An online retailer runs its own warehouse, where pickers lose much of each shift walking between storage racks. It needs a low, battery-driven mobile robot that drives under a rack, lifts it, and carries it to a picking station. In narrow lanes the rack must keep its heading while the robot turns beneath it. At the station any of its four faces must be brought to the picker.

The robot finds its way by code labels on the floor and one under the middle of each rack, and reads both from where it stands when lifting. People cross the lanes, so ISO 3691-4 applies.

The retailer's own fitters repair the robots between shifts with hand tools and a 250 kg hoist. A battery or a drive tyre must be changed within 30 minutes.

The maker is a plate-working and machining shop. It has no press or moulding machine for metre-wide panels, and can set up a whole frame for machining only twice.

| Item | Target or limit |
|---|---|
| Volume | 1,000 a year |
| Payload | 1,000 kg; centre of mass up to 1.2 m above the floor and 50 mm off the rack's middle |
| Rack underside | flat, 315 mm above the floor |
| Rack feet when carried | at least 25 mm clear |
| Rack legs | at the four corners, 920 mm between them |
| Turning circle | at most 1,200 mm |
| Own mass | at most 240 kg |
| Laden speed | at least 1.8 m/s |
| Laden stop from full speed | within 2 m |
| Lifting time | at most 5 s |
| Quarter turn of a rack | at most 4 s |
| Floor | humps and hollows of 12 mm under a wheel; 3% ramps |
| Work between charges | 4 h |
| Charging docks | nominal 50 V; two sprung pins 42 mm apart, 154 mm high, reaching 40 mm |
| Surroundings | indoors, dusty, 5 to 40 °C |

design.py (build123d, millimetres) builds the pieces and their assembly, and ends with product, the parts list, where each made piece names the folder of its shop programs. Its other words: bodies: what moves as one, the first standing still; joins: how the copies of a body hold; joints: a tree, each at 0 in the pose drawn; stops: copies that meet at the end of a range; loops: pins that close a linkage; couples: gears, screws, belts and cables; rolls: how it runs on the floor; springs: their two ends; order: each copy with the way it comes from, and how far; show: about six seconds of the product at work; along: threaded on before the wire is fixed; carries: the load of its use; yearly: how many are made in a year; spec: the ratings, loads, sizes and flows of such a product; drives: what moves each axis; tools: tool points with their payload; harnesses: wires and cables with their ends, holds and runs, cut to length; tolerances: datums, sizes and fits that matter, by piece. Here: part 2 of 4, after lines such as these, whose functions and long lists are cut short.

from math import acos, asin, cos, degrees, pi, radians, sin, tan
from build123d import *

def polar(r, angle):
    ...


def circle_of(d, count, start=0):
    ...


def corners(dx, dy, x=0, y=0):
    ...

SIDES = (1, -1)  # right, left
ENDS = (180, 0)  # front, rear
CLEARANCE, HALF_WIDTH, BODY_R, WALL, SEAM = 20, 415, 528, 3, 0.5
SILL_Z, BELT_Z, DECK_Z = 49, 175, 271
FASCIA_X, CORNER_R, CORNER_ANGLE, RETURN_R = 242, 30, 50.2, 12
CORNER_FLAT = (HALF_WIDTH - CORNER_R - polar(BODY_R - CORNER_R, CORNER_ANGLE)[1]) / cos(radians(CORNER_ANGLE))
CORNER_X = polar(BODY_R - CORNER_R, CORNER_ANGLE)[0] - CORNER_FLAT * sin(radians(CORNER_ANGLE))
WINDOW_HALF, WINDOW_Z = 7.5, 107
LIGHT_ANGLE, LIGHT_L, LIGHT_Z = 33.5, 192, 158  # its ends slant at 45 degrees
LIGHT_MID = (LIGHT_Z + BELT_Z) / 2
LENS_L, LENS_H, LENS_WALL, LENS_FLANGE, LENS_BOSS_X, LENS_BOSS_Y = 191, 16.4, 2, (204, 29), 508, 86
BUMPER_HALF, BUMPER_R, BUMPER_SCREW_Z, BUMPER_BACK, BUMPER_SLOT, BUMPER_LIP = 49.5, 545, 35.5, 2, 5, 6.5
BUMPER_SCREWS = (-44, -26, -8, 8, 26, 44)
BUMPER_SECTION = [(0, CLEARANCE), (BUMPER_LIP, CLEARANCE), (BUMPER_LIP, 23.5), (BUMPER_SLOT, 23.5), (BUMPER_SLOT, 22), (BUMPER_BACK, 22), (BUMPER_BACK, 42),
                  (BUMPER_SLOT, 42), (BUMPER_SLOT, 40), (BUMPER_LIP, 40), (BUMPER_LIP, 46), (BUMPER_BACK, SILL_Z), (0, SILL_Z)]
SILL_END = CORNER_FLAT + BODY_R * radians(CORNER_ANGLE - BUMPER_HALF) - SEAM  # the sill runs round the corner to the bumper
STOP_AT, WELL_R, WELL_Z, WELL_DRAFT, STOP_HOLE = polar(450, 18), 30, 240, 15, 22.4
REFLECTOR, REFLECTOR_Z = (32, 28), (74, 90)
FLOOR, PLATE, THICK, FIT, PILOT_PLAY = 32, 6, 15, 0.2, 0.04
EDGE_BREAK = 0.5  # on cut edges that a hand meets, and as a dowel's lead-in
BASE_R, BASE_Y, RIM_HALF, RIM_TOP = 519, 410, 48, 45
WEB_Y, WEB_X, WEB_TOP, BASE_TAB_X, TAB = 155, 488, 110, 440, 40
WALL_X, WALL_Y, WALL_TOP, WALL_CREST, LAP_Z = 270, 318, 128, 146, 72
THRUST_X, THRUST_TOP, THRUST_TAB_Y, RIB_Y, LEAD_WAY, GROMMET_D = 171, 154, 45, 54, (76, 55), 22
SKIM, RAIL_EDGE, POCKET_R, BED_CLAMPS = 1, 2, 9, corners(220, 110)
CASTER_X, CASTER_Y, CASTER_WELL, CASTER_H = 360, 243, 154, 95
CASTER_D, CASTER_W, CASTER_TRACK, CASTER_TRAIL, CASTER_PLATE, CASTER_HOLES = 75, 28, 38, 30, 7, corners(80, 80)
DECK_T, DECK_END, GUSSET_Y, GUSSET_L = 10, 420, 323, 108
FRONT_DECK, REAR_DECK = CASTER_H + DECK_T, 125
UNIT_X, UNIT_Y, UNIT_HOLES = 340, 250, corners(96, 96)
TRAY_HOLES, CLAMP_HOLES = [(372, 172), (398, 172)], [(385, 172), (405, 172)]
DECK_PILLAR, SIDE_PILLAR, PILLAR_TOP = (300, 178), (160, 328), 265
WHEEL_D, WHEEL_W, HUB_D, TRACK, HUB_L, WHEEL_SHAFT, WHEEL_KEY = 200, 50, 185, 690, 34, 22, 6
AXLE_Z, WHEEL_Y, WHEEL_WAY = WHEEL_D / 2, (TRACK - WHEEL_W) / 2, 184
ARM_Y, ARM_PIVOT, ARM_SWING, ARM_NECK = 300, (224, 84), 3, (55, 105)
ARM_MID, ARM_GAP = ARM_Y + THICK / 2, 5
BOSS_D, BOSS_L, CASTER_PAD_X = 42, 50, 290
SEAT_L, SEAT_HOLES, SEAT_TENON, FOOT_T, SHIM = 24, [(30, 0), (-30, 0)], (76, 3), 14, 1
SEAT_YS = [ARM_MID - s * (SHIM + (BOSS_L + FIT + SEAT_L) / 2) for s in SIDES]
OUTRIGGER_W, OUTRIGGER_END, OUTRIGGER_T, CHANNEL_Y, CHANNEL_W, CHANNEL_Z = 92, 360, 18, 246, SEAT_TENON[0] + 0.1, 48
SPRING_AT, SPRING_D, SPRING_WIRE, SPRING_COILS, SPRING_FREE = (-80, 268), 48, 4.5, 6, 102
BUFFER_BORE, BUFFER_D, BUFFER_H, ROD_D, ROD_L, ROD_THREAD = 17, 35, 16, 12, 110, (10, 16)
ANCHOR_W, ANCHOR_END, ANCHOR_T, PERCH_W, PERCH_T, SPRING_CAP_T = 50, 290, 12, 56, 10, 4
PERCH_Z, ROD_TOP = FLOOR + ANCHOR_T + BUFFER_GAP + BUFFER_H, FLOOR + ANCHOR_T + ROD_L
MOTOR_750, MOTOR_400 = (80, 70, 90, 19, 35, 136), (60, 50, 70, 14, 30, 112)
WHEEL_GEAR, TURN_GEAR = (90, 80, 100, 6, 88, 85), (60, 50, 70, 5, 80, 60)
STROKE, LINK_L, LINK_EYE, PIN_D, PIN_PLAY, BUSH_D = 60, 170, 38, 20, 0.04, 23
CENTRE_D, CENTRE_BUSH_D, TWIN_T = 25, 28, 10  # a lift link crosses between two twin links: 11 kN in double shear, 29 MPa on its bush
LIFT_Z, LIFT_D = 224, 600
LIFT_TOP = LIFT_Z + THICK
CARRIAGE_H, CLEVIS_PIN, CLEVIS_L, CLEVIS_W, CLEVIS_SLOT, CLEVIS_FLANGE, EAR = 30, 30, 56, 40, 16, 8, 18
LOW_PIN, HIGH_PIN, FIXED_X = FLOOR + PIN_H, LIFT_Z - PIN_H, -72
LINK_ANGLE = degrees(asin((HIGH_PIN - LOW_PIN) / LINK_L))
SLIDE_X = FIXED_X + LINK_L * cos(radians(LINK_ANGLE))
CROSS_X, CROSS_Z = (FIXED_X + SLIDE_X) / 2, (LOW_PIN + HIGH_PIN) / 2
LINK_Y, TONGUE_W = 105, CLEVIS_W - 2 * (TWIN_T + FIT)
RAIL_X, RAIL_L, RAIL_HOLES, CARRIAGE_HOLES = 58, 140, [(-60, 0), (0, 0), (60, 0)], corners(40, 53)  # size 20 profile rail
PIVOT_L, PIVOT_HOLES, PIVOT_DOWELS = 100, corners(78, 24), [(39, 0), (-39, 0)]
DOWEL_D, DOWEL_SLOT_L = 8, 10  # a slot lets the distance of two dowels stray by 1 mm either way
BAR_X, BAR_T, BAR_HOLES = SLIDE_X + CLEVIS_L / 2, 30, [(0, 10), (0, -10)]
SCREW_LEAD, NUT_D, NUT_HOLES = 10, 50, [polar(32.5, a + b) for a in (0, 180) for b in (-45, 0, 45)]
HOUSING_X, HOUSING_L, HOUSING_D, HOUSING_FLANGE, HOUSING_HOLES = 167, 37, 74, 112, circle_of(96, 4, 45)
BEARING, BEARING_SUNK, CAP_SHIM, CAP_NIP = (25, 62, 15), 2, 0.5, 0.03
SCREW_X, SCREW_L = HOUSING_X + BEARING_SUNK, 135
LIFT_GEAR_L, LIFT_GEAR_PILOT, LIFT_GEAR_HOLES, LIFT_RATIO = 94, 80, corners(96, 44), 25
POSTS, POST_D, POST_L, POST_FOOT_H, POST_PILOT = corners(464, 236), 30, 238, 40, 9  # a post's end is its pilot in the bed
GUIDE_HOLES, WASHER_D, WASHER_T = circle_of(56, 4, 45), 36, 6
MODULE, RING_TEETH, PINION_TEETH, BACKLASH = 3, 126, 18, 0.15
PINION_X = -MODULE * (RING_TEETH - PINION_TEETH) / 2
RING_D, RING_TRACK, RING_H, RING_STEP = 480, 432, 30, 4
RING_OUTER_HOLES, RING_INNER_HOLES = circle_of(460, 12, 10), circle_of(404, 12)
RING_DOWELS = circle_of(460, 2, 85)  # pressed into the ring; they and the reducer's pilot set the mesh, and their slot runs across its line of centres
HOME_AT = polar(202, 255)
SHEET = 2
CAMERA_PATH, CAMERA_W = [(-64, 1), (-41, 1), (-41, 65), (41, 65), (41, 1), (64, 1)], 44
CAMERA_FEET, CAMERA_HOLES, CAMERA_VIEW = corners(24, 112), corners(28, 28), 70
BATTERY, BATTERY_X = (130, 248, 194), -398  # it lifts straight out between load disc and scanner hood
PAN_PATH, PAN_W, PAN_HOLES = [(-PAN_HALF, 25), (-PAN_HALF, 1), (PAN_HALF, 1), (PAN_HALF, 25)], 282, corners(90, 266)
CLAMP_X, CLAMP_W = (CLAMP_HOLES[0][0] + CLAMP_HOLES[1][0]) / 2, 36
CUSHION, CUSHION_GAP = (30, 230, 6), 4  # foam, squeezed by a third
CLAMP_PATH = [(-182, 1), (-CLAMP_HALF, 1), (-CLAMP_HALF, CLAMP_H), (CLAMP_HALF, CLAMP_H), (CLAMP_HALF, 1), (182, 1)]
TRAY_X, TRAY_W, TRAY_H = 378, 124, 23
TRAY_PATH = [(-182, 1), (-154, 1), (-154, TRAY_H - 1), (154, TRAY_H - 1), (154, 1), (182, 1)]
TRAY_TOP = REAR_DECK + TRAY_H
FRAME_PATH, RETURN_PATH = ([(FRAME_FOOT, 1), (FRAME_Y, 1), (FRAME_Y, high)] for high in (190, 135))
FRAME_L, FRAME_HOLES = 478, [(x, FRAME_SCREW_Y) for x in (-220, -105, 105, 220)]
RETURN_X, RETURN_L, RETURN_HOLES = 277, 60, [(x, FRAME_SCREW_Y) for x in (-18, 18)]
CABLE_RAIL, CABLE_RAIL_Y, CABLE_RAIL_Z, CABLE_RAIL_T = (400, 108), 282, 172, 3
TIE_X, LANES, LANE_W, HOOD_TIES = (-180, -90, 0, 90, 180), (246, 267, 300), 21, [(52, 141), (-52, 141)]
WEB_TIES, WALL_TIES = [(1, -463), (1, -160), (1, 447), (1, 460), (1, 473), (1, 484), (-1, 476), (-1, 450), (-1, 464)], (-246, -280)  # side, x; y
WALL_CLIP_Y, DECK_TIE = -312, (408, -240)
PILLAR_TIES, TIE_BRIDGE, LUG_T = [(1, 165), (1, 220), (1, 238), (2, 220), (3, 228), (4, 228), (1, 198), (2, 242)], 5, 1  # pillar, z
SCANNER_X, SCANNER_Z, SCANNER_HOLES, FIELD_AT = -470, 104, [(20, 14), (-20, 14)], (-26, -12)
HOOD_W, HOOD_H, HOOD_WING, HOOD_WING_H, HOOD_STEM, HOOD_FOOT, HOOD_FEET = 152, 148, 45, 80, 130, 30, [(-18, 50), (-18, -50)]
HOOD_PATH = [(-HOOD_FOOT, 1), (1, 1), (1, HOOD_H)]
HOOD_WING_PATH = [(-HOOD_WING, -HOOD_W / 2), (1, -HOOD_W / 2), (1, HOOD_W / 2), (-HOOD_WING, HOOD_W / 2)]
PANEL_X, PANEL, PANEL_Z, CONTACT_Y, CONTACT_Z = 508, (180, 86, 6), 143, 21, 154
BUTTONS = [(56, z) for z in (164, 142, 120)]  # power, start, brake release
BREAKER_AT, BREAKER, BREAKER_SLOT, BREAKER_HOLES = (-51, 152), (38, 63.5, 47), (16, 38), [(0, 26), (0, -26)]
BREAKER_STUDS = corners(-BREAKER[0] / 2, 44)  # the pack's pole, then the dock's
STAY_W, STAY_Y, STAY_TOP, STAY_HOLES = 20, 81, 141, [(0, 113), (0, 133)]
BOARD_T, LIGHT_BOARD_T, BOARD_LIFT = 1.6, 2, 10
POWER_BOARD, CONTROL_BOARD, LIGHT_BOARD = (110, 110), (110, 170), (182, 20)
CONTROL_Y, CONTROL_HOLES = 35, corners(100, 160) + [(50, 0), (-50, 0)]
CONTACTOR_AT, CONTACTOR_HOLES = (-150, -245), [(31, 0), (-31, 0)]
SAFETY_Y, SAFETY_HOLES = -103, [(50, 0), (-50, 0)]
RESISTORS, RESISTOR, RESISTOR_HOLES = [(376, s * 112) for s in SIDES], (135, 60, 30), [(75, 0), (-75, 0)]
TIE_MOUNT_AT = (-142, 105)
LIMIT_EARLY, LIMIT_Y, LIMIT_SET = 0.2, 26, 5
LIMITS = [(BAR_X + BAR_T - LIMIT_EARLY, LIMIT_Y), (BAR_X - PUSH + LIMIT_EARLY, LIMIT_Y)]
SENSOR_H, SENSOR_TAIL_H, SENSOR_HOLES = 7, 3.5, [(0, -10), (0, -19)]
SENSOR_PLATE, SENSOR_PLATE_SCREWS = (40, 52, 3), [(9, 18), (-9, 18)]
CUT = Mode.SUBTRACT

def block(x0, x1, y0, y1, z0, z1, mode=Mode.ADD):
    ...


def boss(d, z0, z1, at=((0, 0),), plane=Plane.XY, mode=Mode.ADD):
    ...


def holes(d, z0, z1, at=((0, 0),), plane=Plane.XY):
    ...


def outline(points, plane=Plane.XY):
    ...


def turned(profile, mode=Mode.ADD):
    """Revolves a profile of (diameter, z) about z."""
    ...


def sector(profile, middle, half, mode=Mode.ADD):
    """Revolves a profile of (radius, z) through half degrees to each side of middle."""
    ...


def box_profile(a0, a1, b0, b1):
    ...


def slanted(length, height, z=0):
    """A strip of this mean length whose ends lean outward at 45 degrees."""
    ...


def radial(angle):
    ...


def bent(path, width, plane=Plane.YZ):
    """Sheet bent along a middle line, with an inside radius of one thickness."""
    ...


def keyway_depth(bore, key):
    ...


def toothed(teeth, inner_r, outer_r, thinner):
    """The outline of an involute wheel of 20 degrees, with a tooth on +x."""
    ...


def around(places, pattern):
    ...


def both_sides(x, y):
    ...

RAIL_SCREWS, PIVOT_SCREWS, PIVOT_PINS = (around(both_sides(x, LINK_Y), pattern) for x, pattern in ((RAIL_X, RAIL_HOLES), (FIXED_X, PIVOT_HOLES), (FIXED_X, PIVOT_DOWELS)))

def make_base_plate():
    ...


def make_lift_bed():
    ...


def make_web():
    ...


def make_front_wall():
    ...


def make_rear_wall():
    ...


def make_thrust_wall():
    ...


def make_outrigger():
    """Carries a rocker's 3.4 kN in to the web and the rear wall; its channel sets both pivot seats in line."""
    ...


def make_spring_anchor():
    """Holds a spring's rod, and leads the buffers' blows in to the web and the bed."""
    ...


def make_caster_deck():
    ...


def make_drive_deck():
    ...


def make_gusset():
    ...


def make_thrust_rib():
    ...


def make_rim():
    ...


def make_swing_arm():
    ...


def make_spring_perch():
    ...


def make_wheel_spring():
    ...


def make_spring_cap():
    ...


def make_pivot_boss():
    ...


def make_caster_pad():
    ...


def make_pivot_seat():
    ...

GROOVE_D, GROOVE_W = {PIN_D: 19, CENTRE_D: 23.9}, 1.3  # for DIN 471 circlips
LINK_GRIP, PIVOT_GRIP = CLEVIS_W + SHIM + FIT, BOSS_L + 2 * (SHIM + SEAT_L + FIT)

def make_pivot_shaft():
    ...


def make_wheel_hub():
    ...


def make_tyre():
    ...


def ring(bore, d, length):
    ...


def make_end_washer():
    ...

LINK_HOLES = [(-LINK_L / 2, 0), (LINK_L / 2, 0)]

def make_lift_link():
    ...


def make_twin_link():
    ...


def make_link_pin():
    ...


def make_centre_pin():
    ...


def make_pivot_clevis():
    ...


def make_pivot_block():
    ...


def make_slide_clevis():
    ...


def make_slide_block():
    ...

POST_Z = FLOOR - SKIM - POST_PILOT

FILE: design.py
def make_fascia():
    """Cut flat, then heated and draped over a form; a bracket holds each return."""
    def side(inset):
        a = Vector(polar(BODY_R - inset, CORNER_ANGLE))
        return [Vector(BODY_R - inset, 0), a, a + Vector(polar(CORNER_FLAT, CORNER_ANGLE + 90)),
                Vector(CORNER_X, HALF_WIDTH - inset), Vector(FASCIA_X, HALF_WIDTH - inset)]

    with BuildPart() as p:
        with BuildSketch(Plane.XY.offset(CLEARANCE)):
            with BuildLine():
                for inset in (0, WALL):
                    nose, a, b, c, end = side(inset)
                    RadiusArc(nose, a, inset - BODY_R)
                    Line(a, b)
                    RadiusArc(b, c, inset - CORNER_R)
                    Line(c, end)
                for k in (0, -1):
                    Line(side(0)[k], side(WALL)[k])
            make_face()
            mirror(about=Plane.XZ)
        extrude(amount=BELT_Z - CLEARANCE, dir=(0, 0, 1))
        fillet(p.edges().filter_by(Axis.Y).group_by(Axis.Z)[-1], RETURN_R)
        sector(box_profile(BASE_R, BUMPER_R, WINDOW_Z, DECK_Z), 0, WINDOW_HALF, CUT)
        for s in SIDES:
            sector(box_profile(BASE_Y, BUMPER_R, 0, SILL_Z + SEAM), s * 90, 90 - BUMPER_HALF, CUT)
            extrude(outline(slanted(LIGHT_L, BELT_Z - LIGHT_Z, LIGHT_MID), radial(s * LIGHT_ANGLE).offset(LENS_BOSS_X)), 30, mode=CUT)
        for a in (*BUMPER_SCREWS, 0):
            holes(5 if a else 7, BASE_R, BUMPER_R, [(0, BUMPER_SCREW_Z)], radial(a))
    return p.part


ARCH = [(329, BELT_Z + SEAM), (322, 203), (300, 227), (268, 242), (230, 249), (120, 259), (0, 261.5)]  # where the side meets the shell's blend


def make_side_panel():
    x, top = FASCIA_X - SEAM, BELT_Z + SEAM
    with BuildPart() as p:
        with BuildSketch():
            with BuildLine():
                for k in (0, 2, 4):
                    ThreePointArc(*ARCH[k:k + 3])
                Polyline(ARCH[-1], (0, SILL_Z + SEAM), (x, SILL_Z + SEAM))
                FilletPolyline((x, SILL_Z + SEAM), (x, top), ARCH[0], radius=RETURN_R + SEAM)
            make_face()
            mirror(about=Plane.YZ)
        extrude(amount=WALL, dir=(0, 0, 1))
    return p.part


def sill_outline():
    r, turn = CORNER_R - WALL / 2, 90 - CORNER_ANGLE
    lead = r * tan(radians(turn / 2))
    corner = Vector(CORNER_X + lead, HALF_WIDTH - WALL / 2)
    half = [corner, corner + Vector(polar(lead + SILL_END, -turn))]
    with BuildSketch(mode=Mode.PRIVATE) as s:
        with BuildLine():
            FilletPolyline(*[(-point.X, point.Y) for point in half[::-1]], *half, radius=r)
        trace(line_width=WALL)
    return s.sketch


def make_sill():
    plan = Pos(0, 0, CLEARANCE) * sill_outline()
    with BuildPart() as p:
        extrude(plan, SILL_Z - CLEARANCE, (0, 0, 1))
        chamfer(p.edges().filter_by(Plane.XY), EDGE_BREAK)
    return p.part


CLINCH = {4: (5.4, 7.9), 5: (6.4, 8.7)}  # hole and body of a self-clinching nut


def cover_angle(path, length, nuts):
    with BuildPart() as p:
        bent(path, length)
        holes(CLINCH[5][0], 0, SHEET, nuts)
    return p.part


def make_side_frame():
    return cover_angle(FRAME_PATH, FRAME_L, FRAME_HOLES)


def make_fascia_bracket():
    return cover_angle(RETURN_PATH, RETURN_L, RETURN_HOLES)


def make_bumper_rail():
    with BuildPart() as p:
        sector([(BODY_R + u, z) for u, z in BUMPER_SECTION], 0, BUMPER_HALF)
        for a in (*BUMPER_SCREWS, 0):
            holes(4.5 if a else 7, BASE_R, BUMPER_R, [(0, BUMPER_SCREW_Z)], radial(a))
    return p.part


def lens_patch(length, height, r0, r1, taper):
    """A patch of the body's cylinder, with draft along x."""
    with BuildPart() as p:
        with BuildSketch(Plane.YZ.offset(LENS_BOSS_X)) as s:
            Polygon(*slanted(length, height), align=None)
            fillet(s.vertices(), 1)
        extrude(amount=30, taper=taper)
        turned(box_profile(2 * r0, 2 * r1, -height, height), Mode.INTERSECT)
    return p.part


def make_lens():
    inside, face = BODY_R - WALL, BODY_R + SEAM
    with BuildPart() as p:
        add(lens_patch(*LENS_FLANGE, inside - LENS_WALL, inside, 0))
        add(lens_patch(LENS_L, LENS_H, inside - 1, face, 1))
        add(lens_patch(LENS_L - 3 * LENS_WALL, LENS_H - 2 * LENS_WALL, BASE_R, face - LENS_WALL, 1), mode=CUT)
        with BuildSketch(Plane.YZ.offset(LENS_BOSS_X)):
            with Locations((LENS_BOSS_Y, 0), (-LENS_BOSS_Y, 0)):
                Circle(2.9)
        extrude(amount=12.4, taper=-1)
        holes(2.3, LENS_BOSS_X, LENS_BOSS_X + 9, [(LENS_BOSS_Y, 0), (-LENS_BOSS_Y, 0)], Plane.YZ)
    return p.part


# Brackets and boards
def make_camera_bracket():
    with BuildPart() as p:
        bent(CAMERA_PATH, CAMERA_W)
        holes(4.5, 0, SHEET, CAMERA_FEET)
        holes(3.4, 0, LIFT_Z, CAMERA_HOLES)
    return p.part


def make_sensor_plate():
    x, y = SENSOR_PLATE_SCREWS[0]
    with BuildPart() as p:
        with BuildSketch():
            RectangleRounded(*SENSOR_PLATE[:2], 4)
            with Locations((0, y)):
                SlotCenterToCenter(2 * (x + LIMIT_SET), 3.4, mode=CUT)
        extrude(amount=SENSOR_PLATE[2])
        holes(3, 0, SENSOR_PLATE[2], SENSOR_HOLES)
    return p.part


def make_battery_pan():
    with BuildPart() as p:
        bent(PAN_PATH, PAN_W, Plane.XZ)
        holes(5.5, 0, SHEET, PAN_HOLES)
    return p.part


CLAMP_FEET, TRAY_FEET = ([at for x, y in taps for at in both_sides(x - middle, y)] for taps, middle in ((CLAMP_HOLES, CLAMP_X), (TRAY_HOLES, TRAY_X)))


def make_battery_clamp():
    with BuildPart() as p:
        bent(CLAMP_PATH, CLAMP_W)
        holes(5.5, 0, SHEET, CLAMP_FEET)
    return p.part


TRAY_STANDOFFS, TRAY_NUTS = around([(0, CONTROL_Y)], CONTROL_HOLES), around([(0, SAFETY_Y)], SAFETY_HOLES)


def make_control_tray():
    with BuildPart() as p:
        bent(TRAY_PATH, TRAY_W)
        holes(5.5, 0, SHEET, TRAY_FEET)
        holes(4.2, 0, TRAY_H, TRAY_STANDOFFS)
        holes(CLINCH[4][0], 0, TRAY_H, TRAY_NUTS)
    return p.part


def make_cable_rail():
    slots = sorted({y + s * LANE_W / 2 for y in LANES for s in SIDES})
    with BuildPart() as p:
        with BuildSketch():
            with Locations((0, CABLE_RAIL_Y)):
                RectangleRounded(*CABLE_RAIL, 6)
            with Locations((0, TRACK / 2)):
                RectangleRounded(WHEEL_WAY, WHEEL_W + 8, 4, mode=CUT)
            with Locations(*[(x, y) for x in TIE_X for y in slots]):
                SlotOverall(10, 4, mode=CUT)
            with Locations(*[(s * SIDE_PILLAR[0], SIDE_PILLAR[1]) for s in SIDES]):
                Circle(3.3, mode=CUT)
        extrude(amount=CABLE_RAIL_T)
    return p.part


def make_scanner_hood():
    with BuildPart() as p:
        bent(HOOD_PATH, HOOD_STEM, Plane.XZ)
        bent(HOOD_WING_PATH, HOOD_WING_H, Plane.XY.offset(HOOD_H - HOOD_WING_H / 2))
        holes(4.5, 0, SHEET, HOOD_FEET)
        holes(3.4, 0, SHEET, around([(0, SCANNER_Z - FLOOR)], SCANNER_HOLES), Plane.YZ)
        holes(6, 0, SHEET, HOOD_TIES, Plane.YZ)
    return p.part


def make_panel_stay():
    with BuildPart() as p:
        block(-STAY_W / 2, STAY_W / 2, FLOOR, STAY_TOP, 0, PLATE)
        holes(4, 0, PLATE, STAY_HOLES)
    return p.part


def make_charge_panel():
    with BuildPart() as p:
        with BuildSketch():
            with Locations((0, PANEL_Z)):
                RectangleRounded(*PANEL[:2], 4)
            with Locations(BREAKER_AT):
                RectangleRounded(*BREAKER_SLOT, 1, mode=CUT)
        extrude(amount=PANEL[2])
        for d, y, z in ((6.4, CONTACT_Y, CONTACT_Z), *[(4.5, STAY_Y, z) for _, z in STAY_HOLES]):
            holes(d, 0, PANEL[2], [(s * y, z) for s in SIDES])
        holes(16.3, 0, PANEL[2], BUTTONS)
        holes(3.4, 0, PANEL[2], around([BREAKER_AT], BREAKER_HOLES))
    return p.part


CONTACT_D, CONTACT_H, CONTACT_STEM, CONTACT_NUT = 24, 6, 21, 5.2


def make_charge_contact():
    with BuildPart() as p:
        turned([(0, -CONTACT_STEM), (4.6, -CONTACT_STEM), (6, 0.7 - CONTACT_STEM), (6, 0), (CONTACT_D, 0), (CONTACT_D, CONTACT_H - 1), (CONTACT_D - 2, CONTACT_H), (0, CONTACT_H)])
    return p.part


def bare_board(size, hole, at, thickness=BOARD_T):
    with BuildPart() as p:
        with BuildSketch():
            RectangleRounded(*size, 2)
        extrude(amount=thickness)
        holes(hole, 0, thickness, at)
    return p.part


def make_power_board():
    return bare_board(POWER_BOARD, 4.3, UNIT_HOLES)


def make_control_board():
    return bare_board(CONTROL_BOARD, 3.2, CONTROL_HOLES)


LIGHT_HOLES = [(LENS_BOSS_Y, 0), (-LENS_BOSS_Y, 0)]


def make_light_board():
    return bare_board(LIGHT_BOARD, 3.2, LIGHT_HOLES, LIGHT_BOARD_T)


# Standard parts; machine screws and nuts go in with medium thread locker
HEX_KEY = {3: 2.5, 4: 3, 5: 4, 6: 5, 8: 6, 10: 8}


def hexagon(flats, z0, z1, mode=Mode.ADD):
    extrude(outline(circle_of(flats / cos(pi / 6), 6), Plane.XY.offset(z0)), z1 - z0, (0, 0, 1), mode=mode)


def shank(d, length):
    return [(0, -length), (0.8 * d, -length), (d, 0.1 * d - length)]


def cap_screw(d, length):
    head = {3: 5.5, 4: 7, 5: 8.5, 6: 10, 8: 13, 10: 16}[d]
    with BuildPart() as p:
        turned(shank(d, length) + [(d, 0), (head, 0), (head, d), (0, d)])
        hexagon(HEX_KEY[d], d / 2, d, CUT)
    return p.part


def button_screw(d, length):
    head, high = {3: 5.7, 4: 7.6, 5: 9.5, 6: 10.5, 8: 14}[d], 0.55 * d
    with BuildPart() as p:
        turned(shank(d, length) + [(d, 0), (head, 0), (head, high / 4), (0.55 * head, high), (0, high)])
        hexagon(0.63 * d, high / 3, high, CUT)
    return p.part


def sunk_screw(d, length):
    with BuildPart() as p:
        turned(shank(d, length) + [(d, -0.62 * d), (2.24 * d, 0), (0, 0)])
        hexagon(0.63 * d, -d / 2, 0, CUT)
    return p.part


def tapping_screw(d, length):
    with BuildPart() as p:
        turned([(0, -length), (0.2 * d, -length), (d, 0.8 * d - length), (d, 0), (1.9 * d, 0), (1.9 * d, 0.48 * d), (1.25 * d, 0.83 * d), (0, 0.83 * d)])
        block(-1.3, 1.3, -0.35, 0.35, 1.2, d, CUT)
        block(-0.35, 0.35, -1.3, 1.3, 1.2, d, CUT)
    return p.part


def make_set_screw():
    with BuildPart() as p:
        turned(shank(6, 16) + [(6, 0), (0, 0)])
        hexagon(3, -3.5, 0, CUT)
    return p.part


def make_shell_screw():
    with BuildPart() as p:
        turned(shank(6, 16) + [(6, 0), (14, 0), (14, 1), (13, 1.5), (0, 1.5)])
        hexagon(3, -1.5, 1.5, CUT)
    return p.part


def make_spring_rod():
    """ISO 7379 shoulder screw."""
    d, length = ROD_THREAD
    with BuildPart() as p:
        turned(shank(d, ROD_L + length) + [(d, -ROD_L), (ROD_D, -ROD_L), (ROD_D, 0), (18, 0), (18, 9), (0, 9)])
        hexagon(6, 4, 9, CUT)
    return p.part


def nut(d, flats, high):
    with BuildPart() as p:
        hexagon(flats, 0, high)
        holes(d, 0, high)
    return p.part


def spacer(d, flats, length, stud):
    with BuildPart() as p:
        hexagon(flats, 0, length)
        turned(shank(d, stud) + [(d, 0), (0, 0)])
        holes(d, length - 2 * d, length)
    return p.part


def clinch_nut(d):
    hole, body = CLINCH[d]
    with BuildPart() as p:
        turned([(d, -0.9), (hole, -0.9), (hole, 0), (body, 0), (body, 2), (d, 2)])
    return p.part


def circlip(shaft):
    with BuildPart() as p:
        turned(box_profile(GROOVE_D[shaft], GROOVE_D[shaft] + 4.4, 0, 1.2))  # its mean width, without the eyes
        block(0, shaft, -0.75, 0.75, 0, 1.2, CUT)
    return p.part


def lined_bush(bore, seat, length):
    """ISO 3547 wrapped bush, 0.06 tight in its H7 seat."""
    return ring(bore, seat + 0.06, length)


# Bought drive units
MOTOR_KEY, COUPLING_SCREWS = {14: 5, 19: 6}, [(0, 11), (0, 47)]


def keyed_shaft(d, key, z0, z1):
    turned([(0, z0), (d - 0.02, z0), (d - 0.02, z1 - 0.8), (d - 1.6, z1), (0, z1)])
    block(0, keyway_depth(d, key) - 0.3, -key / 2, key / 2, z0 + 2, z1 - 3)


def motor_case(motor):
    """Servo with brake and encoder: flange at z = 0, shaft along +z, lead box on +y."""
    size, pilot, circle, shaft, _, length = motor
    with BuildPart() as p:
        with BuildSketch():
            RectangleRounded(size, size, 6)
        extrude(amount=-length)
        with BuildSketch(Plane.XY.offset(-8)):
            with Locations(*corners(size, size)):
                RectangleRounded(0.36 * size, 0.36 * size, 5)
        extrude(amount=-length, mode=CUT)
        block(-16, 16, 0, size / 2 + 14, -length, 36 - length)
        turned([(0, 0), (pilot - PILOT_PLAY, 0), (pilot - PILOT_PLAY, 2.5), (pilot - 1, 3), (0, 3)])
        holes(size / 20 + 1.5, -8, 0, circle_of(circle, 4, 45))
        holes(shaft + 0.06, 10 - length, 3)
        holes(size / 2 + 1, -length / 2 - 0.1, -15.9)
        holes(0.7 * size + 1, -0.7 * length - 0.1, 4.1 - 0.7 * length)
        holes(size / 2 + 1, 15.5 - length, 18.5 - length)
    return p.part


def motor_rotor(motor):
    size, _, _, shaft, reach, length = motor
    with BuildPart() as p:
        boss(shaft, 11 - length, 5)
        keyed_shaft(shaft, MOTOR_KEY[shaft], 5, reach)
        boss(size / 2, -length / 2, -16)  # magnets
        boss(0.7 * size, -0.7 * length, 4 - 0.7 * length)  # brake disc
        boss(size / 2, 16 - length, 18 - length)  # encoder disc
    return p.part


def input_profile(motor, length, play=0):
    shaft, reach = motor[3:5]
    return [(0, 5 - play), (shaft + 14 + play, 5 - play), (shaft + 14 + play, reach + 4 + play), (shaft + 5 + play, reach + 4 + play), (shaft + 5 + play, length + 20 * play), (0, length + 20 * play)]


def reducer_input(motor, length):
    """Keyed hub and input shaft, from the motor's face along +z."""
    shaft, reach = motor[3:5]
    key = MOTOR_KEY[shaft]
    with BuildPart() as p:
        turned(input_profile(motor, length))
        holes(shaft, 0, reach)
        block(0, keyway_depth(shaft, key), -key / 2, key / 2, 0, reach, CUT)
    return p.part


def motor_seat(motor, length, plane):
    with BuildPart() as room:
        turned(input_profile(motor, length, 0.06))
        boss(motor[1], 0, 3.5)
        boss(motor[3] + 8, 0, 6)
        boss(motor[0] / 20 + 1, 0, 14, circle_of(motor[2], 4, 45))
    add(plane * room.part, mode=CUT)


def output_profile(size, collar, depth, top, play=0):
    return [(0, -depth - play), (collar + play, -depth - play), (collar + play, -42 - play), (0.7 * size + play, -42 - play),
            (0.7 * size + play, -24 + play), (collar + play, -24 + play), (collar + play, top), (0, top)]


def angle_reducer(gear, motor, collar, pilot_h):
    """Right-angle planetary reducer: output flange at z = 0, motor on +x."""
    size, pilot, circle, screw, drop, reach = gear
    with BuildPart() as p:
        with BuildSketch():
            RectangleRounded(size, size, 5)
        extrude(amount=-16)
        boss(size - 4, -drop, 0)
        with BuildSketch(Plane.YZ.offset(-size / 2)):
            with Locations((0, -drop)):
                RectangleRounded(size, size, 8)
        extrude(amount=size)
        boss(motor[1], 0, reach, [(0, -drop)], Plane.YZ)
        block(reach - 18, reach, -motor[0] / 2, motor[0] / 2, -drop - motor[0] / 2, -drop + motor[0] / 2)
        turned([(0, 0), (pilot - PILOT_PLAY, 0), (pilot - PILOT_PLAY, pilot_h - 0.5), (pilot - 1, pilot_h), (0, pilot_h)])
        turned(output_profile(size, collar, drop + 12, pilot_h, 0.06), CUT)
        holes(screw, -15, 0, circle_of(circle, 4, 45))
        motor_seat(motor, reach - collar / 2 - 1, Plane((reach, 0, -drop), (0, 1, 0), (-1, 0, 0)))
    return p.part


def reducer_output(size, collar, depth, top, shaft, key, length, tap=0):
    with BuildPart() as p:
        turned(output_profile(size, collar, depth, top))
        keyed_shaft(shaft, key, top, top + length)
        if tap:
            holes(tap, top + length - 20, top + length)
    return p.part


def make_lift_reducer():
    size = MOTOR_750[0]
    with BuildPart() as p:
        with BuildSketch():
            RectangleRounded(112, LIFT_GEAR_PILOT + 10, 6)
        extrude(amount=-10)
        boss(size - 2, -LIFT_GEAR_L, 0)
        block(-size / 2, size / 2, -size / 2, size / 2, -LIFT_GEAR_L, 18 - LIFT_GEAR_L)
        turned([(0, 0), (LIFT_GEAR_PILOT - PILOT_PLAY, 0), (LIFT_GEAR_PILOT - PILOT_PLAY, 2.5), (LIFT_GEAR_PILOT - 1, 3), (0, 3)])
        holes(6.6, -10, 0, LIFT_GEAR_HOLES)
        turned(output_profile(size, 30, 48, 3, 0.06), CUT)
        motor_seat(MOTOR_750, LIFT_GEAR_L - 49, Plane.XY.offset(-LIFT_GEAR_L))
    return p.part


def make_lift_reducer_output():
    with BuildPart() as p:
        add(reducer_output(MOTOR_750[0], 30, 48, 5, 20, 6, 35))
        holes(24.2, -48, -40)
    return p.part


RACE_Z, AXLE_CAP = CASTER_H - CASTER_PLATE - 7, 2


def make_caster_plate():
    with BuildPart() as p:
        with BuildSketch(Plane.XY.offset(CASTER_H)):
            RectangleRounded(100, 100, 12)
        extrude(amount=-CASTER_PLATE)
        turned([(0, RACE_Z), (62, RACE_Z), (62, RACE_Z + 3), (54, RACE_Z + 3), (54, CASTER_H), (0, CASTER_H)])
        holes(9, 0, CASTER_H, CASTER_HOLES)
    return p.part


def make_caster_fork():
    """One leg between two wheels, which roll round each other as it swivels."""
    (x, z), neck, top = (CASTER_TRAIL, CASTER_D / 2), CASTER_D + 2, RACE_Z + 6
    leg, reach = (CASTER_TRACK - CASTER_W) / 2 - FIT, (CASTER_TRACK + CASTER_W) / 2
    with BuildPart() as p:
        turned([(0, neck), (78, neck), (78, top), (54.1, top), (54.1, RACE_Z + 3.03), (62.06, RACE_Z + 3.03), (62.06, RACE_Z - 0.03), (0, RACE_Z - 0.03)])
        extrude(outline([(-32, neck), (36, neck), (x + 14, z - 12), (x - 12, z - 12)], Plane.XZ), leg, both=True)
        boss(15, -reach, reach, [(x, z)], Plane.XZ)
        for s in SIDES:
            boss(22, s * reach, s * (reach - AXLE_CAP), [(x, z)], Plane.XZ)
    return p.part


def make_caster_wheel():
    with BuildPart() as p:
        turned(box_profile(15.06, CASTER_D, -CASTER_W / 2, CASTER_W / 2))
        fillet(p.edges().filter_by(GeomType.CIRCLE).group_by(SortBy.RADIUS)[-1], 6)
        for s in SIDES:
            holes(24, s * CASTER_W / 2, s * (CASTER_W / 2 - AXLE_CAP - FIT))
    return p.part


def rail_section(play):
    half = [(10 + play, 0), (10 + play, 7), (7.5 + play, 9.5), (7.5 + play, 11.5 - play), (10 + play, 14 - play), (10 + play, 17.5 + play)]
    return outline(half + [(-y, z) for y, z in half[::-1]], Plane.YZ)


def make_rail():
    with BuildPart() as p:
        extrude(rail_section(0), RAIL_L / 2, both=True)
        holes(6, 0, 9, RAIL_HOLES)
        holes(9.5, 9, 18, RAIL_HOLES)
    return p.part


def make_top_rail():
    with BuildPart() as p:
        extrude(rail_section(0), RAIL_L / 2, both=True)
        holes(6, 0, 10, RAIL_HOLES)
    return p.part


def make_carriage():
    with BuildPart() as p:
        block(-38.5, 38.5, -21, 21, 4.6, CARRIAGE_H - 1)
        block(-25.5, 25.5, -31.5, 31.5, CARRIAGE_H - 10, CARRIAGE_H)
        extrude(rail_section(0.03), RAIL_L / 2, both=True, mode=CUT)
        holes(6, CARRIAGE_H - 10, CARRIAGE_H, CARRIAGE_HOLES)
    return p.part


def make_ball_screw():
    """Its shoulder at z = 0 bears on the support bearings."""
    with BuildPart() as p:
        turned([(0, -SCREW_L), (30, -SCREW_L), (32, 1 - SCREW_L), (32, 0), (BEARING[0], 0), (BEARING[0], 38), (0, 38)])
        keyed_shaft(20, 6, 38, 64)
    return p.part


def make_ball_nut():
    with BuildPart() as p:
        turned([(32.06, -56), (NUT_D - 2, -56), (NUT_D - 0.04, -55), (NUT_D - 0.04, 0), (80, 0), (80, 14), (32.06, 14)])
        holes(6.6, 0, 8, NUT_HOLES)
        holes(11, 7.5, 14, NUT_HOLES)
    return p.part


def bearing_ring(outer):
    bore, d, width = BEARING
    play = 0.03 * outer
    track = [(43 + play, width), (43 + play, 11 + play), (47 + play, 9 + play), (47 + play, 6 - play), (43 + play, 4 - play), (43 + play, 0)]
    with BuildPart() as p:
        turned([(d if outer else bore, z) for z in (0, width)] + track)
    return p.part


def make_lock_nut():
    with BuildPart() as p:
        turned(box_profile(BEARING[0], 38, 0, 8))
        holes(5, 0, 8, circle_of(39, 4))
    return p.part


def make_coupling():
    with BuildPart() as p:
        turned([(20, 0), (55, 0), (55, 21), (52, 21), (52, 37), (55, 37), (55, 58), (20, 58)])
        block(0, keyway_depth(20, 6), -3, 3, 0, 58, CUT)
        holes(6, -28, 0, COUPLING_SCREWS, Plane.XZ)
    return p.part


def slewing_track(play):
    d = RING_TRACK + play
    return [(d, 11.5 - play / 2), (d + 8, 15.5 - play / 2), (d + 8, 19.5 + play / 2), (d, 23.5 + play / 2)]


def make_slewing_outer():
    with BuildPart() as p:
        turned([(RING_D, RING_H), (RING_D, 0), (RING_TRACK + 0.1, 0), *slewing_track(0.1), (RING_TRACK + 0.1, RING_H)])
        holes(9, 0, RING_H, RING_OUTER_HOLES)
        holes(14, RING_H - 9, RING_H, RING_OUTER_HOLES)
        holes(8, 0, RING_H, RING_DOWELS)
    return p.part


def make_slewing_inner():
    r, top = MODULE * RING_TEETH / 2, RING_STEP + RING_H
    with BuildPart() as p:
        turned([(0, top), (0, RING_STEP), (RING_TRACK, RING_STEP), *slewing_track(0), (RING_TRACK, top)])
        extrude(toothed(RING_TEETH, r - 0.85 * MODULE, r + 1.25 * MODULE, -BACKLASH), top, (0, 0, 1), mode=CUT)
        holes(8, top - 18, top, RING_INNER_HOLES)
        holes(10, 0, RING_STEP + 4, [HOME_AT])  # home mark
    return p.part


# Bought electrics; a socket is (x, y, size along x, size along y)
SOCKET_H, UNIT_H, XT60 = 4, 34, (9, 16)

DRIVE_SOCKETS = {"motor 1": (-32, -30, 14, 19), "motor 2": (-4, -30, 14, 19), "supply": (30, -30, *XT60), "encoder 1": (-32, 2, 8, 8),
                 "encoder 2": (-4, 2, 8, 8), "resistor": (30, 2, 6, 11), "bus": (30, 30, 8, 14), "limits": (-4, 30, 8, 11)}
COMPUTER_SOCKETS = {"supply": (10, -8, 8, 8), "camera 1": (32, -32, 6, 13), "camera 2": (32, -10, 6, 13), "scanner": (-30, -28, 8, 11)}
AERIAL_AT = (0, 40)


def sockets(places, z):
    for x, y, dx, dy in places:
        block(x - dx / 2 - 1.5, x + dx / 2 + 1.5, y - dy / 2 - 1.5, y + dy / 2 + 1.5, z - 1, z + SOCKET_H)
        block(x - dx / 2, x + dx / 2, y - dy / 2, y + dy / 2, z - 8, z + SOCKET_H, CUT)
        if (dx, dy) == XT60:
            boss(4.3, z - 8, z + SOCKET_H - 1, [(x, y + 3.6), (x, y - 3.6)])


def deck_unit(places):
    with BuildPart() as p:
        with BuildSketch():
            RectangleRounded(108, 108, 4)
        extrude(amount=4)
        block(-42, 42, -53, 53, 4, UNIT_H)
        for y in range(-36, 37, 9):
            block(-53, 53, y - 1, y + 1, 4, UNIT_H - 4)
        sockets(places.values(), UNIT_H)
        holes(4.5, 0, 4, UNIT_HOLES)
    return p.part


def make_computer():
    with BuildPart() as p:
        add(deck_unit(COMPUTER_SOCKETS))
        boss(6.35, UNIT_H, UNIT_H + 7, [AERIAL_AT])  # SMA
    return p.part


def make_aerial():
    with BuildPart() as p:
        turned([(6.35, 0), (10, 0), (10, 14), (7, 70), (0, 70), (0, 8), (6.35, 8)])
    return p.part


BATTERY_PLUG_X, BATTERY_PLUG_Z = 43, BATTERY[2] + 11


def make_battery():
    with BuildPart() as p:
        with BuildSketch():
            RectangleRounded(*BATTERY[:2], 8)
        extrude(amount=BATTERY[2])
        chamfer(p.edges().filter_by(Plane.XY), 3)
        block(BATTERY_PLUG_X - 20, BATTERY_PLUG_X + 20, -30, 30, BATTERY[2], BATTERY_PLUG_Z + 11)
        block(BATTERY_PLUG_X - 18, BATTERY_PLUG_X + 18, -30, -14, BATTERY_PLUG_Z - 8.5, BATTERY_PLUG_Z + 8.5, CUT)  # SB50
        block(BATTERY_PLUG_X - 1, BATTERY_PLUG_X + 1, -30, -14, BATTERY[2], BATTERY_PLUG_Z)
        block(BATTERY_PLUG_X - 4, BATTERY_PLUG_X + 4, 23, 30, BATTERY_PLUG_Z - 4, BATTERY_PLUG_Z + 4, CUT)  # Micro-Fit
        block(-32, -20, -55, 55, BATTERY[2], BATTERY[2] + 28)
        block(-32, -20, -46, 46, BATTERY[2], BATTERY[2] + 21, CUT)
    return p.part


def make_battery_cushion():
    with BuildPart() as p:
        Box(*CUSHION, align=(Align.CENTER, Align.CENTER, Align.MAX))
    return p.part


CONTACTOR_H, CONTACTOR_STUDS, STUD_L = 46, [(14, 0), (-14, 0)], 9
CONTACTOR_SOCKETS, CONTACTOR_LEDGE = {"coil": (0, 26, 8, 6.2), "mirror": (0, -26, 6, 4.8)}, 26
SAFETY_SOCKETS = {"link": (10, 10, 26, 8), "speed 1": (-30, 27, 8, 11), "mirror": (-30, 0, 5, 8), "speed 2": (-30, -27, 8, 11)}


def make_breaker():
    """Its face at z = 0 lies behind the panel; the handle stands in the rear window."""
    width, high, deep = BREAKER
    with BuildPart() as p:
        block(-width / 2, width / 2, -high / 2, high / 2, -deep, 0)
        block(-7, 7, -18, 18, 0, 4)
        extrude(outline([(-6, 4), (6, 4), (13, 15), (8, 16)], Plane.YZ), 5, both=True)
        boss(5, -deep - STUD_L, -deep, BREAKER_STUDS)
        block(-1, 1, -high / 2, high / 2, -deep - STUD_L, -deep)  # barrier between the poles
        holes(3, -6, 0, BREAKER_HOLES)
    return p.part


def make_contactor():
    with BuildPart() as p:
        with BuildSketch():
            RectangleRounded(74, 24, 6)
        extrude(amount=4)
        with BuildSketch():
            RectangleRounded(48, 40, 5)
        extrude(amount=CONTACTOR_H)
        boss(5, CONTACTOR_H, CONTACTOR_H + STUD_L, CONTACTOR_STUDS)
        holes(4.5, 0, 4, CONTACTOR_HOLES)
        block(-1, 1, -18, 18, CONTACTOR_H, CONTACTOR_H + 10)
        block(-8, 8, -31, 31, 0, CONTACTOR_LEDGE)
        sockets(CONTACTOR_SOCKETS.values(), CONTACTOR_LEDGE)
    return p.part


def make_safety_controller():
    with BuildPart() as p:
        with BuildSketch():
            RectangleRounded(112, 24, 6)
        extrude(amount=4)
        with BuildSketch():
            RectangleRounded(86, 80, 4)
        extrude(amount=UNIT_H)
        sockets(SAFETY_SOCKETS.values(), UNIT_H)
        holes(4.5, 0, 4, SAFETY_HOLES)
    return p.part


def make_brake_resistor():
    x, y, high = RESISTOR[0] / 2, RESISTOR[1] / 2, RESISTOR[2]
    with BuildPart() as p:
        block(-x - 15, x + 15, 10 - y, y - 10, 0, 4)
        block(-x, x, -y, y, 0, high)
        for groove in range(-20, 21, 8):
            block(-x, x, groove - 2, groove + 2, high - 3, high, CUT)
        holes(4.5, 0, 4, RESISTOR_HOLES)
    return p.part


def make_camera():
    """Its back at z = 0; it looks along -z through a ring light and window."""
    with BuildPart() as p:
        with BuildSketch():
            RectangleRounded(40, 40, 4)
        extrude(amount=-24)
        turned([(0, -24), (40, -24), (40, -32), (36, -32), (36, -31), (16, -31), (16, -34), (0, -34)])
        holes(3, -8, 0, CAMERA_HOLES)
        block(-20, -13, -4.5, 4.5, -15.7, -12.3, CUT)  # USB-C
    return p.part


def make_scanner():
    with BuildPart() as p:
        block(-50, 0, -25, 25, 0, 32)
        with Locations((-25, 0, 50)):
            Cone(23, 19, 36)
        holes(3, -8, 0, SCANNER_HOLES, Plane.YZ)
        block(FIELD_AT[0] - 4, FIELD_AT[0] + 4, FIELD_AT[1] - 4, FIELD_AT[1] + 4, 0, 7, CUT)  # Micro-Fit
    return p.part


def make_limit_sensor():
    with BuildPart() as p:
        block(-6, 6, -6, 6, 0, SENSOR_H)
        block(-6, 6, -23, -6, 0, SENSOR_TAIL_H)
        holes(3.4, 0, SENSOR_TAIL_H, SENSOR_HOLES)
    return p.part


def make_home_sensor():
    with BuildPart() as p:
        boss(8, -26, 0)
    return p.part


def make_stop_button():
    with BuildPart() as p:
        turned([(0, -30), (22, -30), (22, 0), (30, 0), (30, 10), (22, 12), (22, 20), (40, 22), (40, 34), (0, 34)])
        fillet(p.edges().group_by(Axis.Z)[-1], 6)
        block(-4, 4, -4, 4, -30, -23, CUT)  # Micro-Fit
    return p.part


def make_panel_button():
    with BuildPart() as p:
        turned([(0, -22), (16, -22), (16, 0), (19, 0), (18, 2), (12, 2), (12, 3), (0, 3)])
        block(-3, 3, -2.4, 2.4, -22, -17, CUT)  # JST PH
    return p.part


def make_release_button():
    """It stays closed only while the fitter's key is held turned."""
    with BuildPart() as p:
        add(make_panel_button())
        boss(15, 0, 5)
        block(-1, 1, -4, 4, -8, 5, CUT)
    return p.part


def make_safety_edge():
    """It switches after 2 mm and gives 7 more; the robot runs on 6 mm from the 0.1 m/s that the safety controller allows in reverse."""
    nose = BUMPER_R - BODY_R
    profile = [*BUMPER_SECTION[2:6], (BUMPER_BACK, 30.5), (4.6, 32.5), (4.6, 38.5), (BUMPER_BACK, 40.5), *BUMPER_SECTION[6:10],
               (nose - 4, 37.5), (nose, 33), (nose, 25), (nose - 3, 22), (BUMPER_LIP + 2, 22)]
    with BuildPart() as p:
        sector([(BODY_R + u, z) for u, z in profile], 0, BUMPER_HALF)
        boss(6, BASE_R - 4, BODY_R + 8, [(0, BUMPER_SCREW_Z)], Plane.YZ)  # moulded lead outlet
    return p.part


def grommet(wall):
    bore, lip = GROMMET_D - 6, GROMMET_D + 4
    with BuildPart() as p:
        turned([(bore, -2), (GROMMET_D, -2), (lip, 0), (GROMMET_D, 0), (GROMMET_D, wall), (lip, wall), (GROMMET_D, wall + 2), (bore, wall + 2)])
    return p.part


def tie_bridge():
    block(-3, 3, -5, 5, 0, TIE_BRIDGE)
    block(-3, 3, -3, 3, 1.5, 3.5, CUT)


def make_tie_mount():
    with BuildPart() as p:
        block(-10, 10, -10, 10, 0, 1.5)
        tie_bridge()
    return p.part


def tie_clip(jaw):
    with BuildPart() as p:
        block(-4, 4, -jaw / 2 - 2, jaw / 2 + 2, -11, 1.5)
        block(-4, 4, -jaw / 2, jaw / 2, -11, 0, CUT)
        tie_bridge()
    return p.part


def make_reflector():
    half = REFLECTOR[1] / 2
    with BuildPart() as p:
        sector(box_profile(BODY_R, BODY_R + 1.5, -half, half), 0, degrees(REFLECTOR[0] / 2 / BODY_R))
    return p.part


# Places
X, Y, Z = Vector(1, 0, 0), Vector(0, 1, 0), Vector(0, 0, 1)
FLIP = Rot(180, 0, 0)


def facing(way, x, y, z, x_dir=None):
    """A place whose z axis points that way."""
    return Plane((x, y, z), x_dir or (Y * way.X if way.X else X), way).location


def at(places, pattern=((0, 0),), z=0, turn=Location()):
    return [place * Pos(x, y, z) * turn for place in places for x, y in pattern]


def upright(side, y, thickness, x=0, z=0):
    """A plate that stands along x with its inner face at y on that side."""
    return facing(-Y, x, side * y + thickness * (side > 0), z)


def flat(end, z, thickness):
    """A plate that lies in the right and the left corner of the rear (1) or the front (-1), turned over in the rear left and the front right one."""
    return [Plane((0, 0, z + thickness * (end * s < 0)), X * end, Z * end * s).location for s in SIDES]


ORIGIN = [Location()]
ENDS_AT = [Rot(0, 0, a) for a in ENDS]
CASTERS = corners(2 * CASTER_X, 2 * CASTER_Y)
CASTER_WHEELS = [(x + CASTER_TRAIL, y + s * CASTER_TRACK / 2, CASTER_D / 2) for x, y in CASTERS for s in SIDES]
WHEEL_GEARS = [facing(Y * s, 0, s * ARM_Y, AXLE_Z) for s in SIDES]
WHEELS = [facing(Y * s, 0, s * WHEEL_Y, AXLE_Z) for s in SIDES]
WHEEL_MOTOR_Y = ARM_Y - WHEEL_GEAR[4]
LIFT_MOTOR_X = WALL_X + PLATE + LIFT_GEAR_L
MOTORS = [facing(-X, WHEEL_GEAR[5], s * WHEEL_MOTOR_Y, AXLE_Z) for s in SIDES] + [facing(-X, LIFT_MOTOR_X, 0, LOW_PIN, Z)]
PIVOTS = [facing(Y * s, ARM_PIVOT[0], s * (ARM_MID - BOSS_L / 2), ARM_PIVOT[1]) for s in SIDES]
PIVOT_SHAFTS = [facing(Y * s, ARM_PIVOT[0], s * (SEAT_YS[0] - SEAT_L / 2), ARM_PIVOT[1]) for s in SIDES]
OUTRIGGERS = [Pos(ARM_PIVOT[0], 0, FLOOR) * Rot(0, 0, 90 - 90 * s) for s in SIDES]
ANCHORS = [Pos(SPRING_AT[0], 0, FLOOR) * Rot(0, 0, 90 - 90 * s) for s in SIDES]
PERCHES, RODS = (at(ANCHORS, [(0, SPRING_AT[1])], z - FLOOR) for z in (PERCH_Z, ROD_TOP))
SEATS = at(OUTRIGGERS, [(0, y) for y in SEAT_YS], CHANNEL_Z - FLOOR)
RAILS, TOP_RAILS = at(ORIGIN, both_sides(RAIL_X, LINK_Y), FLOOR - RAIL_EDGE), at(ORIGIN, both_sides(RAIL_X, LINK_Y), LIFT_Z, FLIP)
CARRIAGES, TOP_CARRIAGES = (at(rails, [(SLIDE_X - RAIL_X, 0)]) for rails in (RAILS, TOP_RAILS))
PIVOT_CLEVISES, PIVOT_BLOCKS = at(ORIGIN, both_sides(FIXED_X, LINK_Y), FLOOR - SKIM), at(ORIGIN, both_sides(FIXED_X, LINK_Y), LIFT_Z, FLIP)
LINKS = [facing(Y * s, CROSS_X, s * (LINK_Y - THICK / 2), CROSS_Z, X.rotate(Axis.Y, -LINK_ANGLE)) for s in SIDES]
TWINS = [facing(Y * s, CROSS_X, s * (LINK_Y + y), CROSS_Z, X.rotate(Axis.Y, LINK_ANGLE)) for s in SIDES for y in (-CLEVIS_W / 2, CLEVIS_W / 2 - TWIN_T)]
LINK_PINS = [facing(Y * s, x, s * (LINK_Y - CLEVIS_W / 2), z) for z in (LOW_PIN, HIGH_PIN) for x in (FIXED_X, SLIDE_X) for s in SIDES]
CENTRE_PINS = [facing(Y * s, CROSS_X, s * (LINK_Y - CLEVIS_W / 2), CROSS_Z) for s in SIDES]
BAR, HOUSING, SCREW, THRUST_BACK = ([facing(X, x, 0, LOW_PIN)] for x in (BAR_X, HOUSING_X, SCREW_X, THRUST_X + THICK))
SENSORS, RESISTORS_AT = at(ORIGIN, LIMITS, FLOOR + SENSOR_PLATE[2]), at(ORIGIN, RESISTORS, FLOOR)
LIFT_GEAR = [facing(-X, WALL_X + PLATE, 0, LOW_PIN, Y)]
POSTS_AT, FEET, GUIDES = at(ORIGIN, POSTS, POST_Z), at(ORIGIN, POSTS, FLOOR - SKIM), at(ORIGIN, POSTS, LIFT_Z, FLIP)
TURN_GEAR_AT = [Pos(PINION_X, 0, LIFT_Z) * Rot(0, 0, -90)]
TURN_MOTOR = [facing(Y, PINION_X, -TURN_GEAR[5], LIFT_Z - TURN_GEAR[4], -X)]
PINION = Pos(PINION_X, 0, LIFT_TOP + RING_STEP)
CAMERA_BRACKETS, CAMERA_TOP = [Pos(0, 0, FLOOR), Pos(0, 0, LIFT_Z) * FLIP], CAMERA_PATH[2][1] + SHEET / 2
UNITS = [Pos(UNIT_X, UNIT_Y, REAR_DECK), Pos(UNIT_X, -UNIT_Y, REAR_DECK) * Rot(0, 0, -90), Pos(-UNIT_X, UNIT_Y, FRONT_DECK)]
POWER_DECK, TRAY = [Pos(-UNIT_X, -UNIT_Y, FRONT_DECK)], [Pos(TRAY_X, 0, REAR_DECK)]
CONTACTOR, SAFETY = [Pos(*CONTACTOR_AT, FLOOR) * Rot(0, 0, 90)], [Pos(TRAY_X, SAFETY_Y, TRAY_TOP)]
HOOD, SCANNER = [Pos(SCANNER_X, 0, FLOOR)], Pos(SCANNER_X, 0, SCANNER_Z)
PANEL_AT = [facing(X, PANEL_X, 0, 0)]
CONTACTS, STAYS = ([(s * y, z) for s in SIDES] for y, z in ((CONTACT_Y, CONTACT_Z), (STAY_Y, 0)))
MAIN_BREAKER = at(PANEL_AT, [BREAKER_AT])
FRAMES, RETURNS = at(ENDS_AT, z=FLOOR), [Pos(x, 0, FLOOR) * end for x in (-RETURN_X, RETURN_X) for end in ENDS_AT]
COVER_SCREWS = at(FRAMES, FRAME_HOLES) + at(RETURNS, RETURN_HOLES)
LENSES = [Rot(0, 0, end + s * LIGHT_ANGLE) * Pos(0, 0, LIGHT_MID) for end in ENDS for s in SIDES]
LIGHT_BOARDS = [lens * facing(X, LENS_BOSS_X - LIGHT_BOARD_T, 0, 0) for lens in LENSES]
STOP_BUTTONS = at(ENDS_AT, [STOP_AT], WELL_Z)
SIDE_PILLARS, DECK_PILLARS = (corners(2 * x, 2 * y) for x, y in (SIDE_PILLAR, DECK_PILLAR))
STUDS = {"Main breaker": at(MAIN_BREAKER, BREAKER_STUDS, -BREAKER[2], FLIP), "Contactor": at(CONTACTOR, CONTACTOR_STUDS, CONTACTOR_H)}
TIE_HOLDERS = {
    "Tie mount": [Pos(*TIE_MOUNT_AT, LIFT_Z) * FLIP] + [facing(X, -WALL_X, y, WEB_TOP) for y in WALL_TIES] + [Pos(*DECK_TIE, REAR_DECK)],
    "Edge clip": [Pos(x, s * (WEB_Y + PLATE / 2), WEB_TOP) for s, x in WEB_TIES] + [Pos(WALL_X + PLATE / 2, WALL_CLIP_Y, WALL_TOP) * Rot(0, 0, 90)],
    "Pillar clip": [facing(X * SIDES[n > 2], *DECK_PILLARS[n - 1], z, Z) * Pos(0, 0, 5 / cos(pi / 6)) for n, z in PILLAR_TIES],
}

if __name__ == "__main__":
    def copies(piece, places):
        return [place * piece for place in places]

    assembly = Compound(children=[
        Pos(0, 0, FLOOR - PLATE) * make_base_plate(),  # Base plate-1
        Pos(0, 0, CLEARANCE) * make_lift_bed(),  # Lift bed-1
        *copies(make_web(), [upright(s, WEB_Y, PLATE) for s in SIDES]),  # Web
        facing(-X, -WALL_X, 0, 0) * make_front_wall(),  # Front wall-1
        facing(X, WALL_X, 0, 0) * make_rear_wall(),  # Rear wall-1
        facing(-X, THRUST_X + THICK, 0, LOW_PIN) * make_thrust_wall(),  # Thrust wall-1
        *copies(make_thrust_rib(), [upright(s, RIB_Y, PLATE, THRUST_X + THICK, FLOOR) for s in SIDES]),  # Thrust rib
        facing(X, THRUST_X, *LEAD_WAY) * grommet(THICK),  # Long grommet-1
        facing(X, WALL_X, *LEAD_WAY) * grommet(PLATE),  # Grommet-1
        *copies(make_gusset(), [upright(s, GUSSET_Y, PLATE, -WALL_X - PLATE - GUSSET_L, FLOOR) for s in SIDES]),  # Gusset
        *copies(make_caster_deck(), flat(-1, CASTER_H, DECK_T)),  # Caster deck
        *copies(make_drive_deck(), flat(1, REAR_DECK - PLATE, PLATE)),  # Drive deck
        *copies(make_outrigger(), OUTRIGGERS),  # Outrigger
        *copies(make_spring_anchor(), ANCHORS),  # Spring anchor
        *copies(make_rim(), ENDS_AT),  # Rim
        *copies(make_caster_plate(), at(ORIGIN, CASTERS)),  # Caster plate
        *copies(make_caster_fork(), at(ORIGIN, CASTERS)),  # Caster fork
        *copies(make_caster_wheel(), [facing(Y, *centre) for centre in CASTER_WHEELS]),  # Caster wheel
        *copies(cap_screw(8, 16), at(ORIGIN, around(CASTERS, CASTER_HOLES), CASTER_H - CASTER_PLATE, FLIP)),  # Caster screw

        *copies(make_swing_arm(), [upright(s, ARM_Y, THICK, z=AXLE_Z) for s in SIDES]),  # Swing arm
        *copies(make_caster_pad(), flat(1, CASTER_H, DECK_T)),  # Caster pad
        *copies(make_pivot_boss(), PIVOTS),  # Pivot boss
        *copies(make_pivot_shaft(), PIVOT_SHAFTS),  # Pivot shaft
        *copies(make_pivot_seat(), SEATS),  # Pivot seat
        *copies(lined_bush(CENTRE_D, CENTRE_BUSH_D, THICK), PIVOTS + at(PIVOTS, z=BOSS_L - THICK)),  # Pivot bush
        *copies(ring(CENTRE_D + FIT, 42, SHIM), at(PIVOTS, z=-SHIM) + at(PIVOTS, z=BOSS_L)),  # Pivot washer
        *copies(circlip(CENTRE_D), at(PIVOT_SHAFTS, z=PIVOT_GRIP)),  # Pivot circlip
        *copies(cap_screw(8, 30), at(SEATS, SEAT_HOLES, FOOT_T)),  # Seat screw
        *copies(make_spring_perch(), PERCHES),  # Spring perch
        *copies(ring(BUFFER_BORE, BUFFER_D, BUFFER_H), at(PERCHES, z=PERCH_T) + at(PERCHES, z=-BUFFER_H)),  # Buffer
        *copies(make_wheel_spring(), at(PERCHES, z=PERCH_T)),  # Wheel spring
        *copies(make_spring_cap(), at(RODS, turn=FLIP)),  # Spring cap
        *copies(make_spring_rod(), RODS),  # Spring rod
        *copies(angle_reducer(WHEEL_GEAR, MOTOR_750, 32, 12), WHEEL_GEARS),  # Wheel reducer
        *copies(reducer_output(WHEEL_GEAR[0], 32, WHEEL_GEAR[4] + 12, WHEEL_Y - ARM_Y, WHEEL_SHAFT, WHEEL_KEY, HUB_L - 1, 8), WHEEL_GEARS),  # Wheel reducer output
        *copies(reducer_input(MOTOR_750, WHEEL_GEAR[5] - 17), MOTORS[:2]),  # Wheel reducer input
        *copies(cap_screw(6, 25), at(WHEEL_GEARS, circle_of(WHEEL_GEAR[2], 4, 45), THICK)),  # Wheel reducer screw
        *copies(motor_case(MOTOR_750), MOTORS),  # Servo motor
        *copies(motor_rotor(MOTOR_750), MOTORS),  # Servo rotor
        *copies(cap_screw(5, 20), at(MOTORS, circle_of(MOTOR_750[2], 4, 45), -8, FLIP)),  # Motor screw
        *copies(make_wheel_hub(), WHEELS),  # Wheel hub
        *copies(make_tyre(), WHEELS),  # Tyre
        *copies(make_end_washer(), at(WHEELS, z=HUB_L) + at(POSTS_AT, z=POST_L)),  # End washer
        *copies(button_screw(8, 16), at(WHEELS, z=HUB_L + WASHER_T) + at(POSTS_AT, z=POST_L + WASHER_T)),  # End screw

        *copies(make_rail(), RAILS),  # Rail
        *copies(make_carriage(), CARRIAGES),  # Carriage
        *copies(cap_screw(5, 16), at(RAILS, RAIL_HOLES, 9)),  # Rail screw
        *copies(make_top_rail(), TOP_RAILS),  # Top rail
        *copies(make_carriage(), TOP_CARRIAGES),  # Top carriage
        *copies(make_slide_block(), at(CARRIAGES, z=CARRIAGE_H)),  # Slide block
        *copies(make_slide_clevis(), at(TOP_CARRIAGES, z=CARRIAGE_H)),  # Slide clevis
        *copies(cap_screw(6, 16), at(CARRIAGES + TOP_CARRIAGES, CARRIAGE_HOLES, CARRIAGE_H + CLEVIS_FLANGE)),  # Carriage screw
        *copies(make_pivot_clevis(), PIVOT_CLEVISES),  # Pivot clevis
        *copies(cap_screw(8, 25), at(PIVOT_CLEVISES, PIVOT_HOLES, FOOT_T)),  # Clevis screw
        *copies(make_pivot_block(), PIVOT_BLOCKS),  # Pivot block
        *copies(cap_screw(8, 30), at(ORIGIN, PIVOT_SCREWS, LIFT_TOP)),  # Block screw
        *copies(ring(0, DOWEL_D, 20), at(PIVOT_CLEVISES + PIVOT_BLOCKS, PIVOT_DOWELS, -10) + at(ORIGIN, RING_DOWELS, LIFT_TOP - 10)),  # Dowel
        *copies(make_lift_link(), LINKS),  # Lift link
        *copies(lined_bush(PIN_D, BUSH_D, THICK), at(LINKS, LINK_HOLES)),  # Link bush
        *copies(lined_bush(CENTRE_D, CENTRE_BUSH_D, THICK), LINKS),  # Centre bush
        *copies(make_twin_link(), TWINS),  # Twin link
        *copies(lined_bush(PIN_D, BUSH_D, TWIN_T), at(TWINS, LINK_HOLES)),  # Twin bush
        *copies(lined_bush(CENTRE_D, CENTRE_BUSH_D, TWIN_T), TWINS),  # Twin centre bush
        *copies(make_link_pin(), LINK_PINS),  # Link pin
        *copies(ring(PIN_D + FIT, 30, SHIM), at(LINK_PINS, z=CLEVIS_W)),  # Thrust washer
        *copies(circlip(PIN_D), at(LINK_PINS, z=LINK_GRIP)),  # Circlip
        *copies(make_centre_pin(), CENTRE_PINS),  # Centre pin
        *copies(ring(CENTRE_D + FIT, 42, SHIM), at(CENTRE_PINS, z=CLEVIS_W)),  # Centre washer
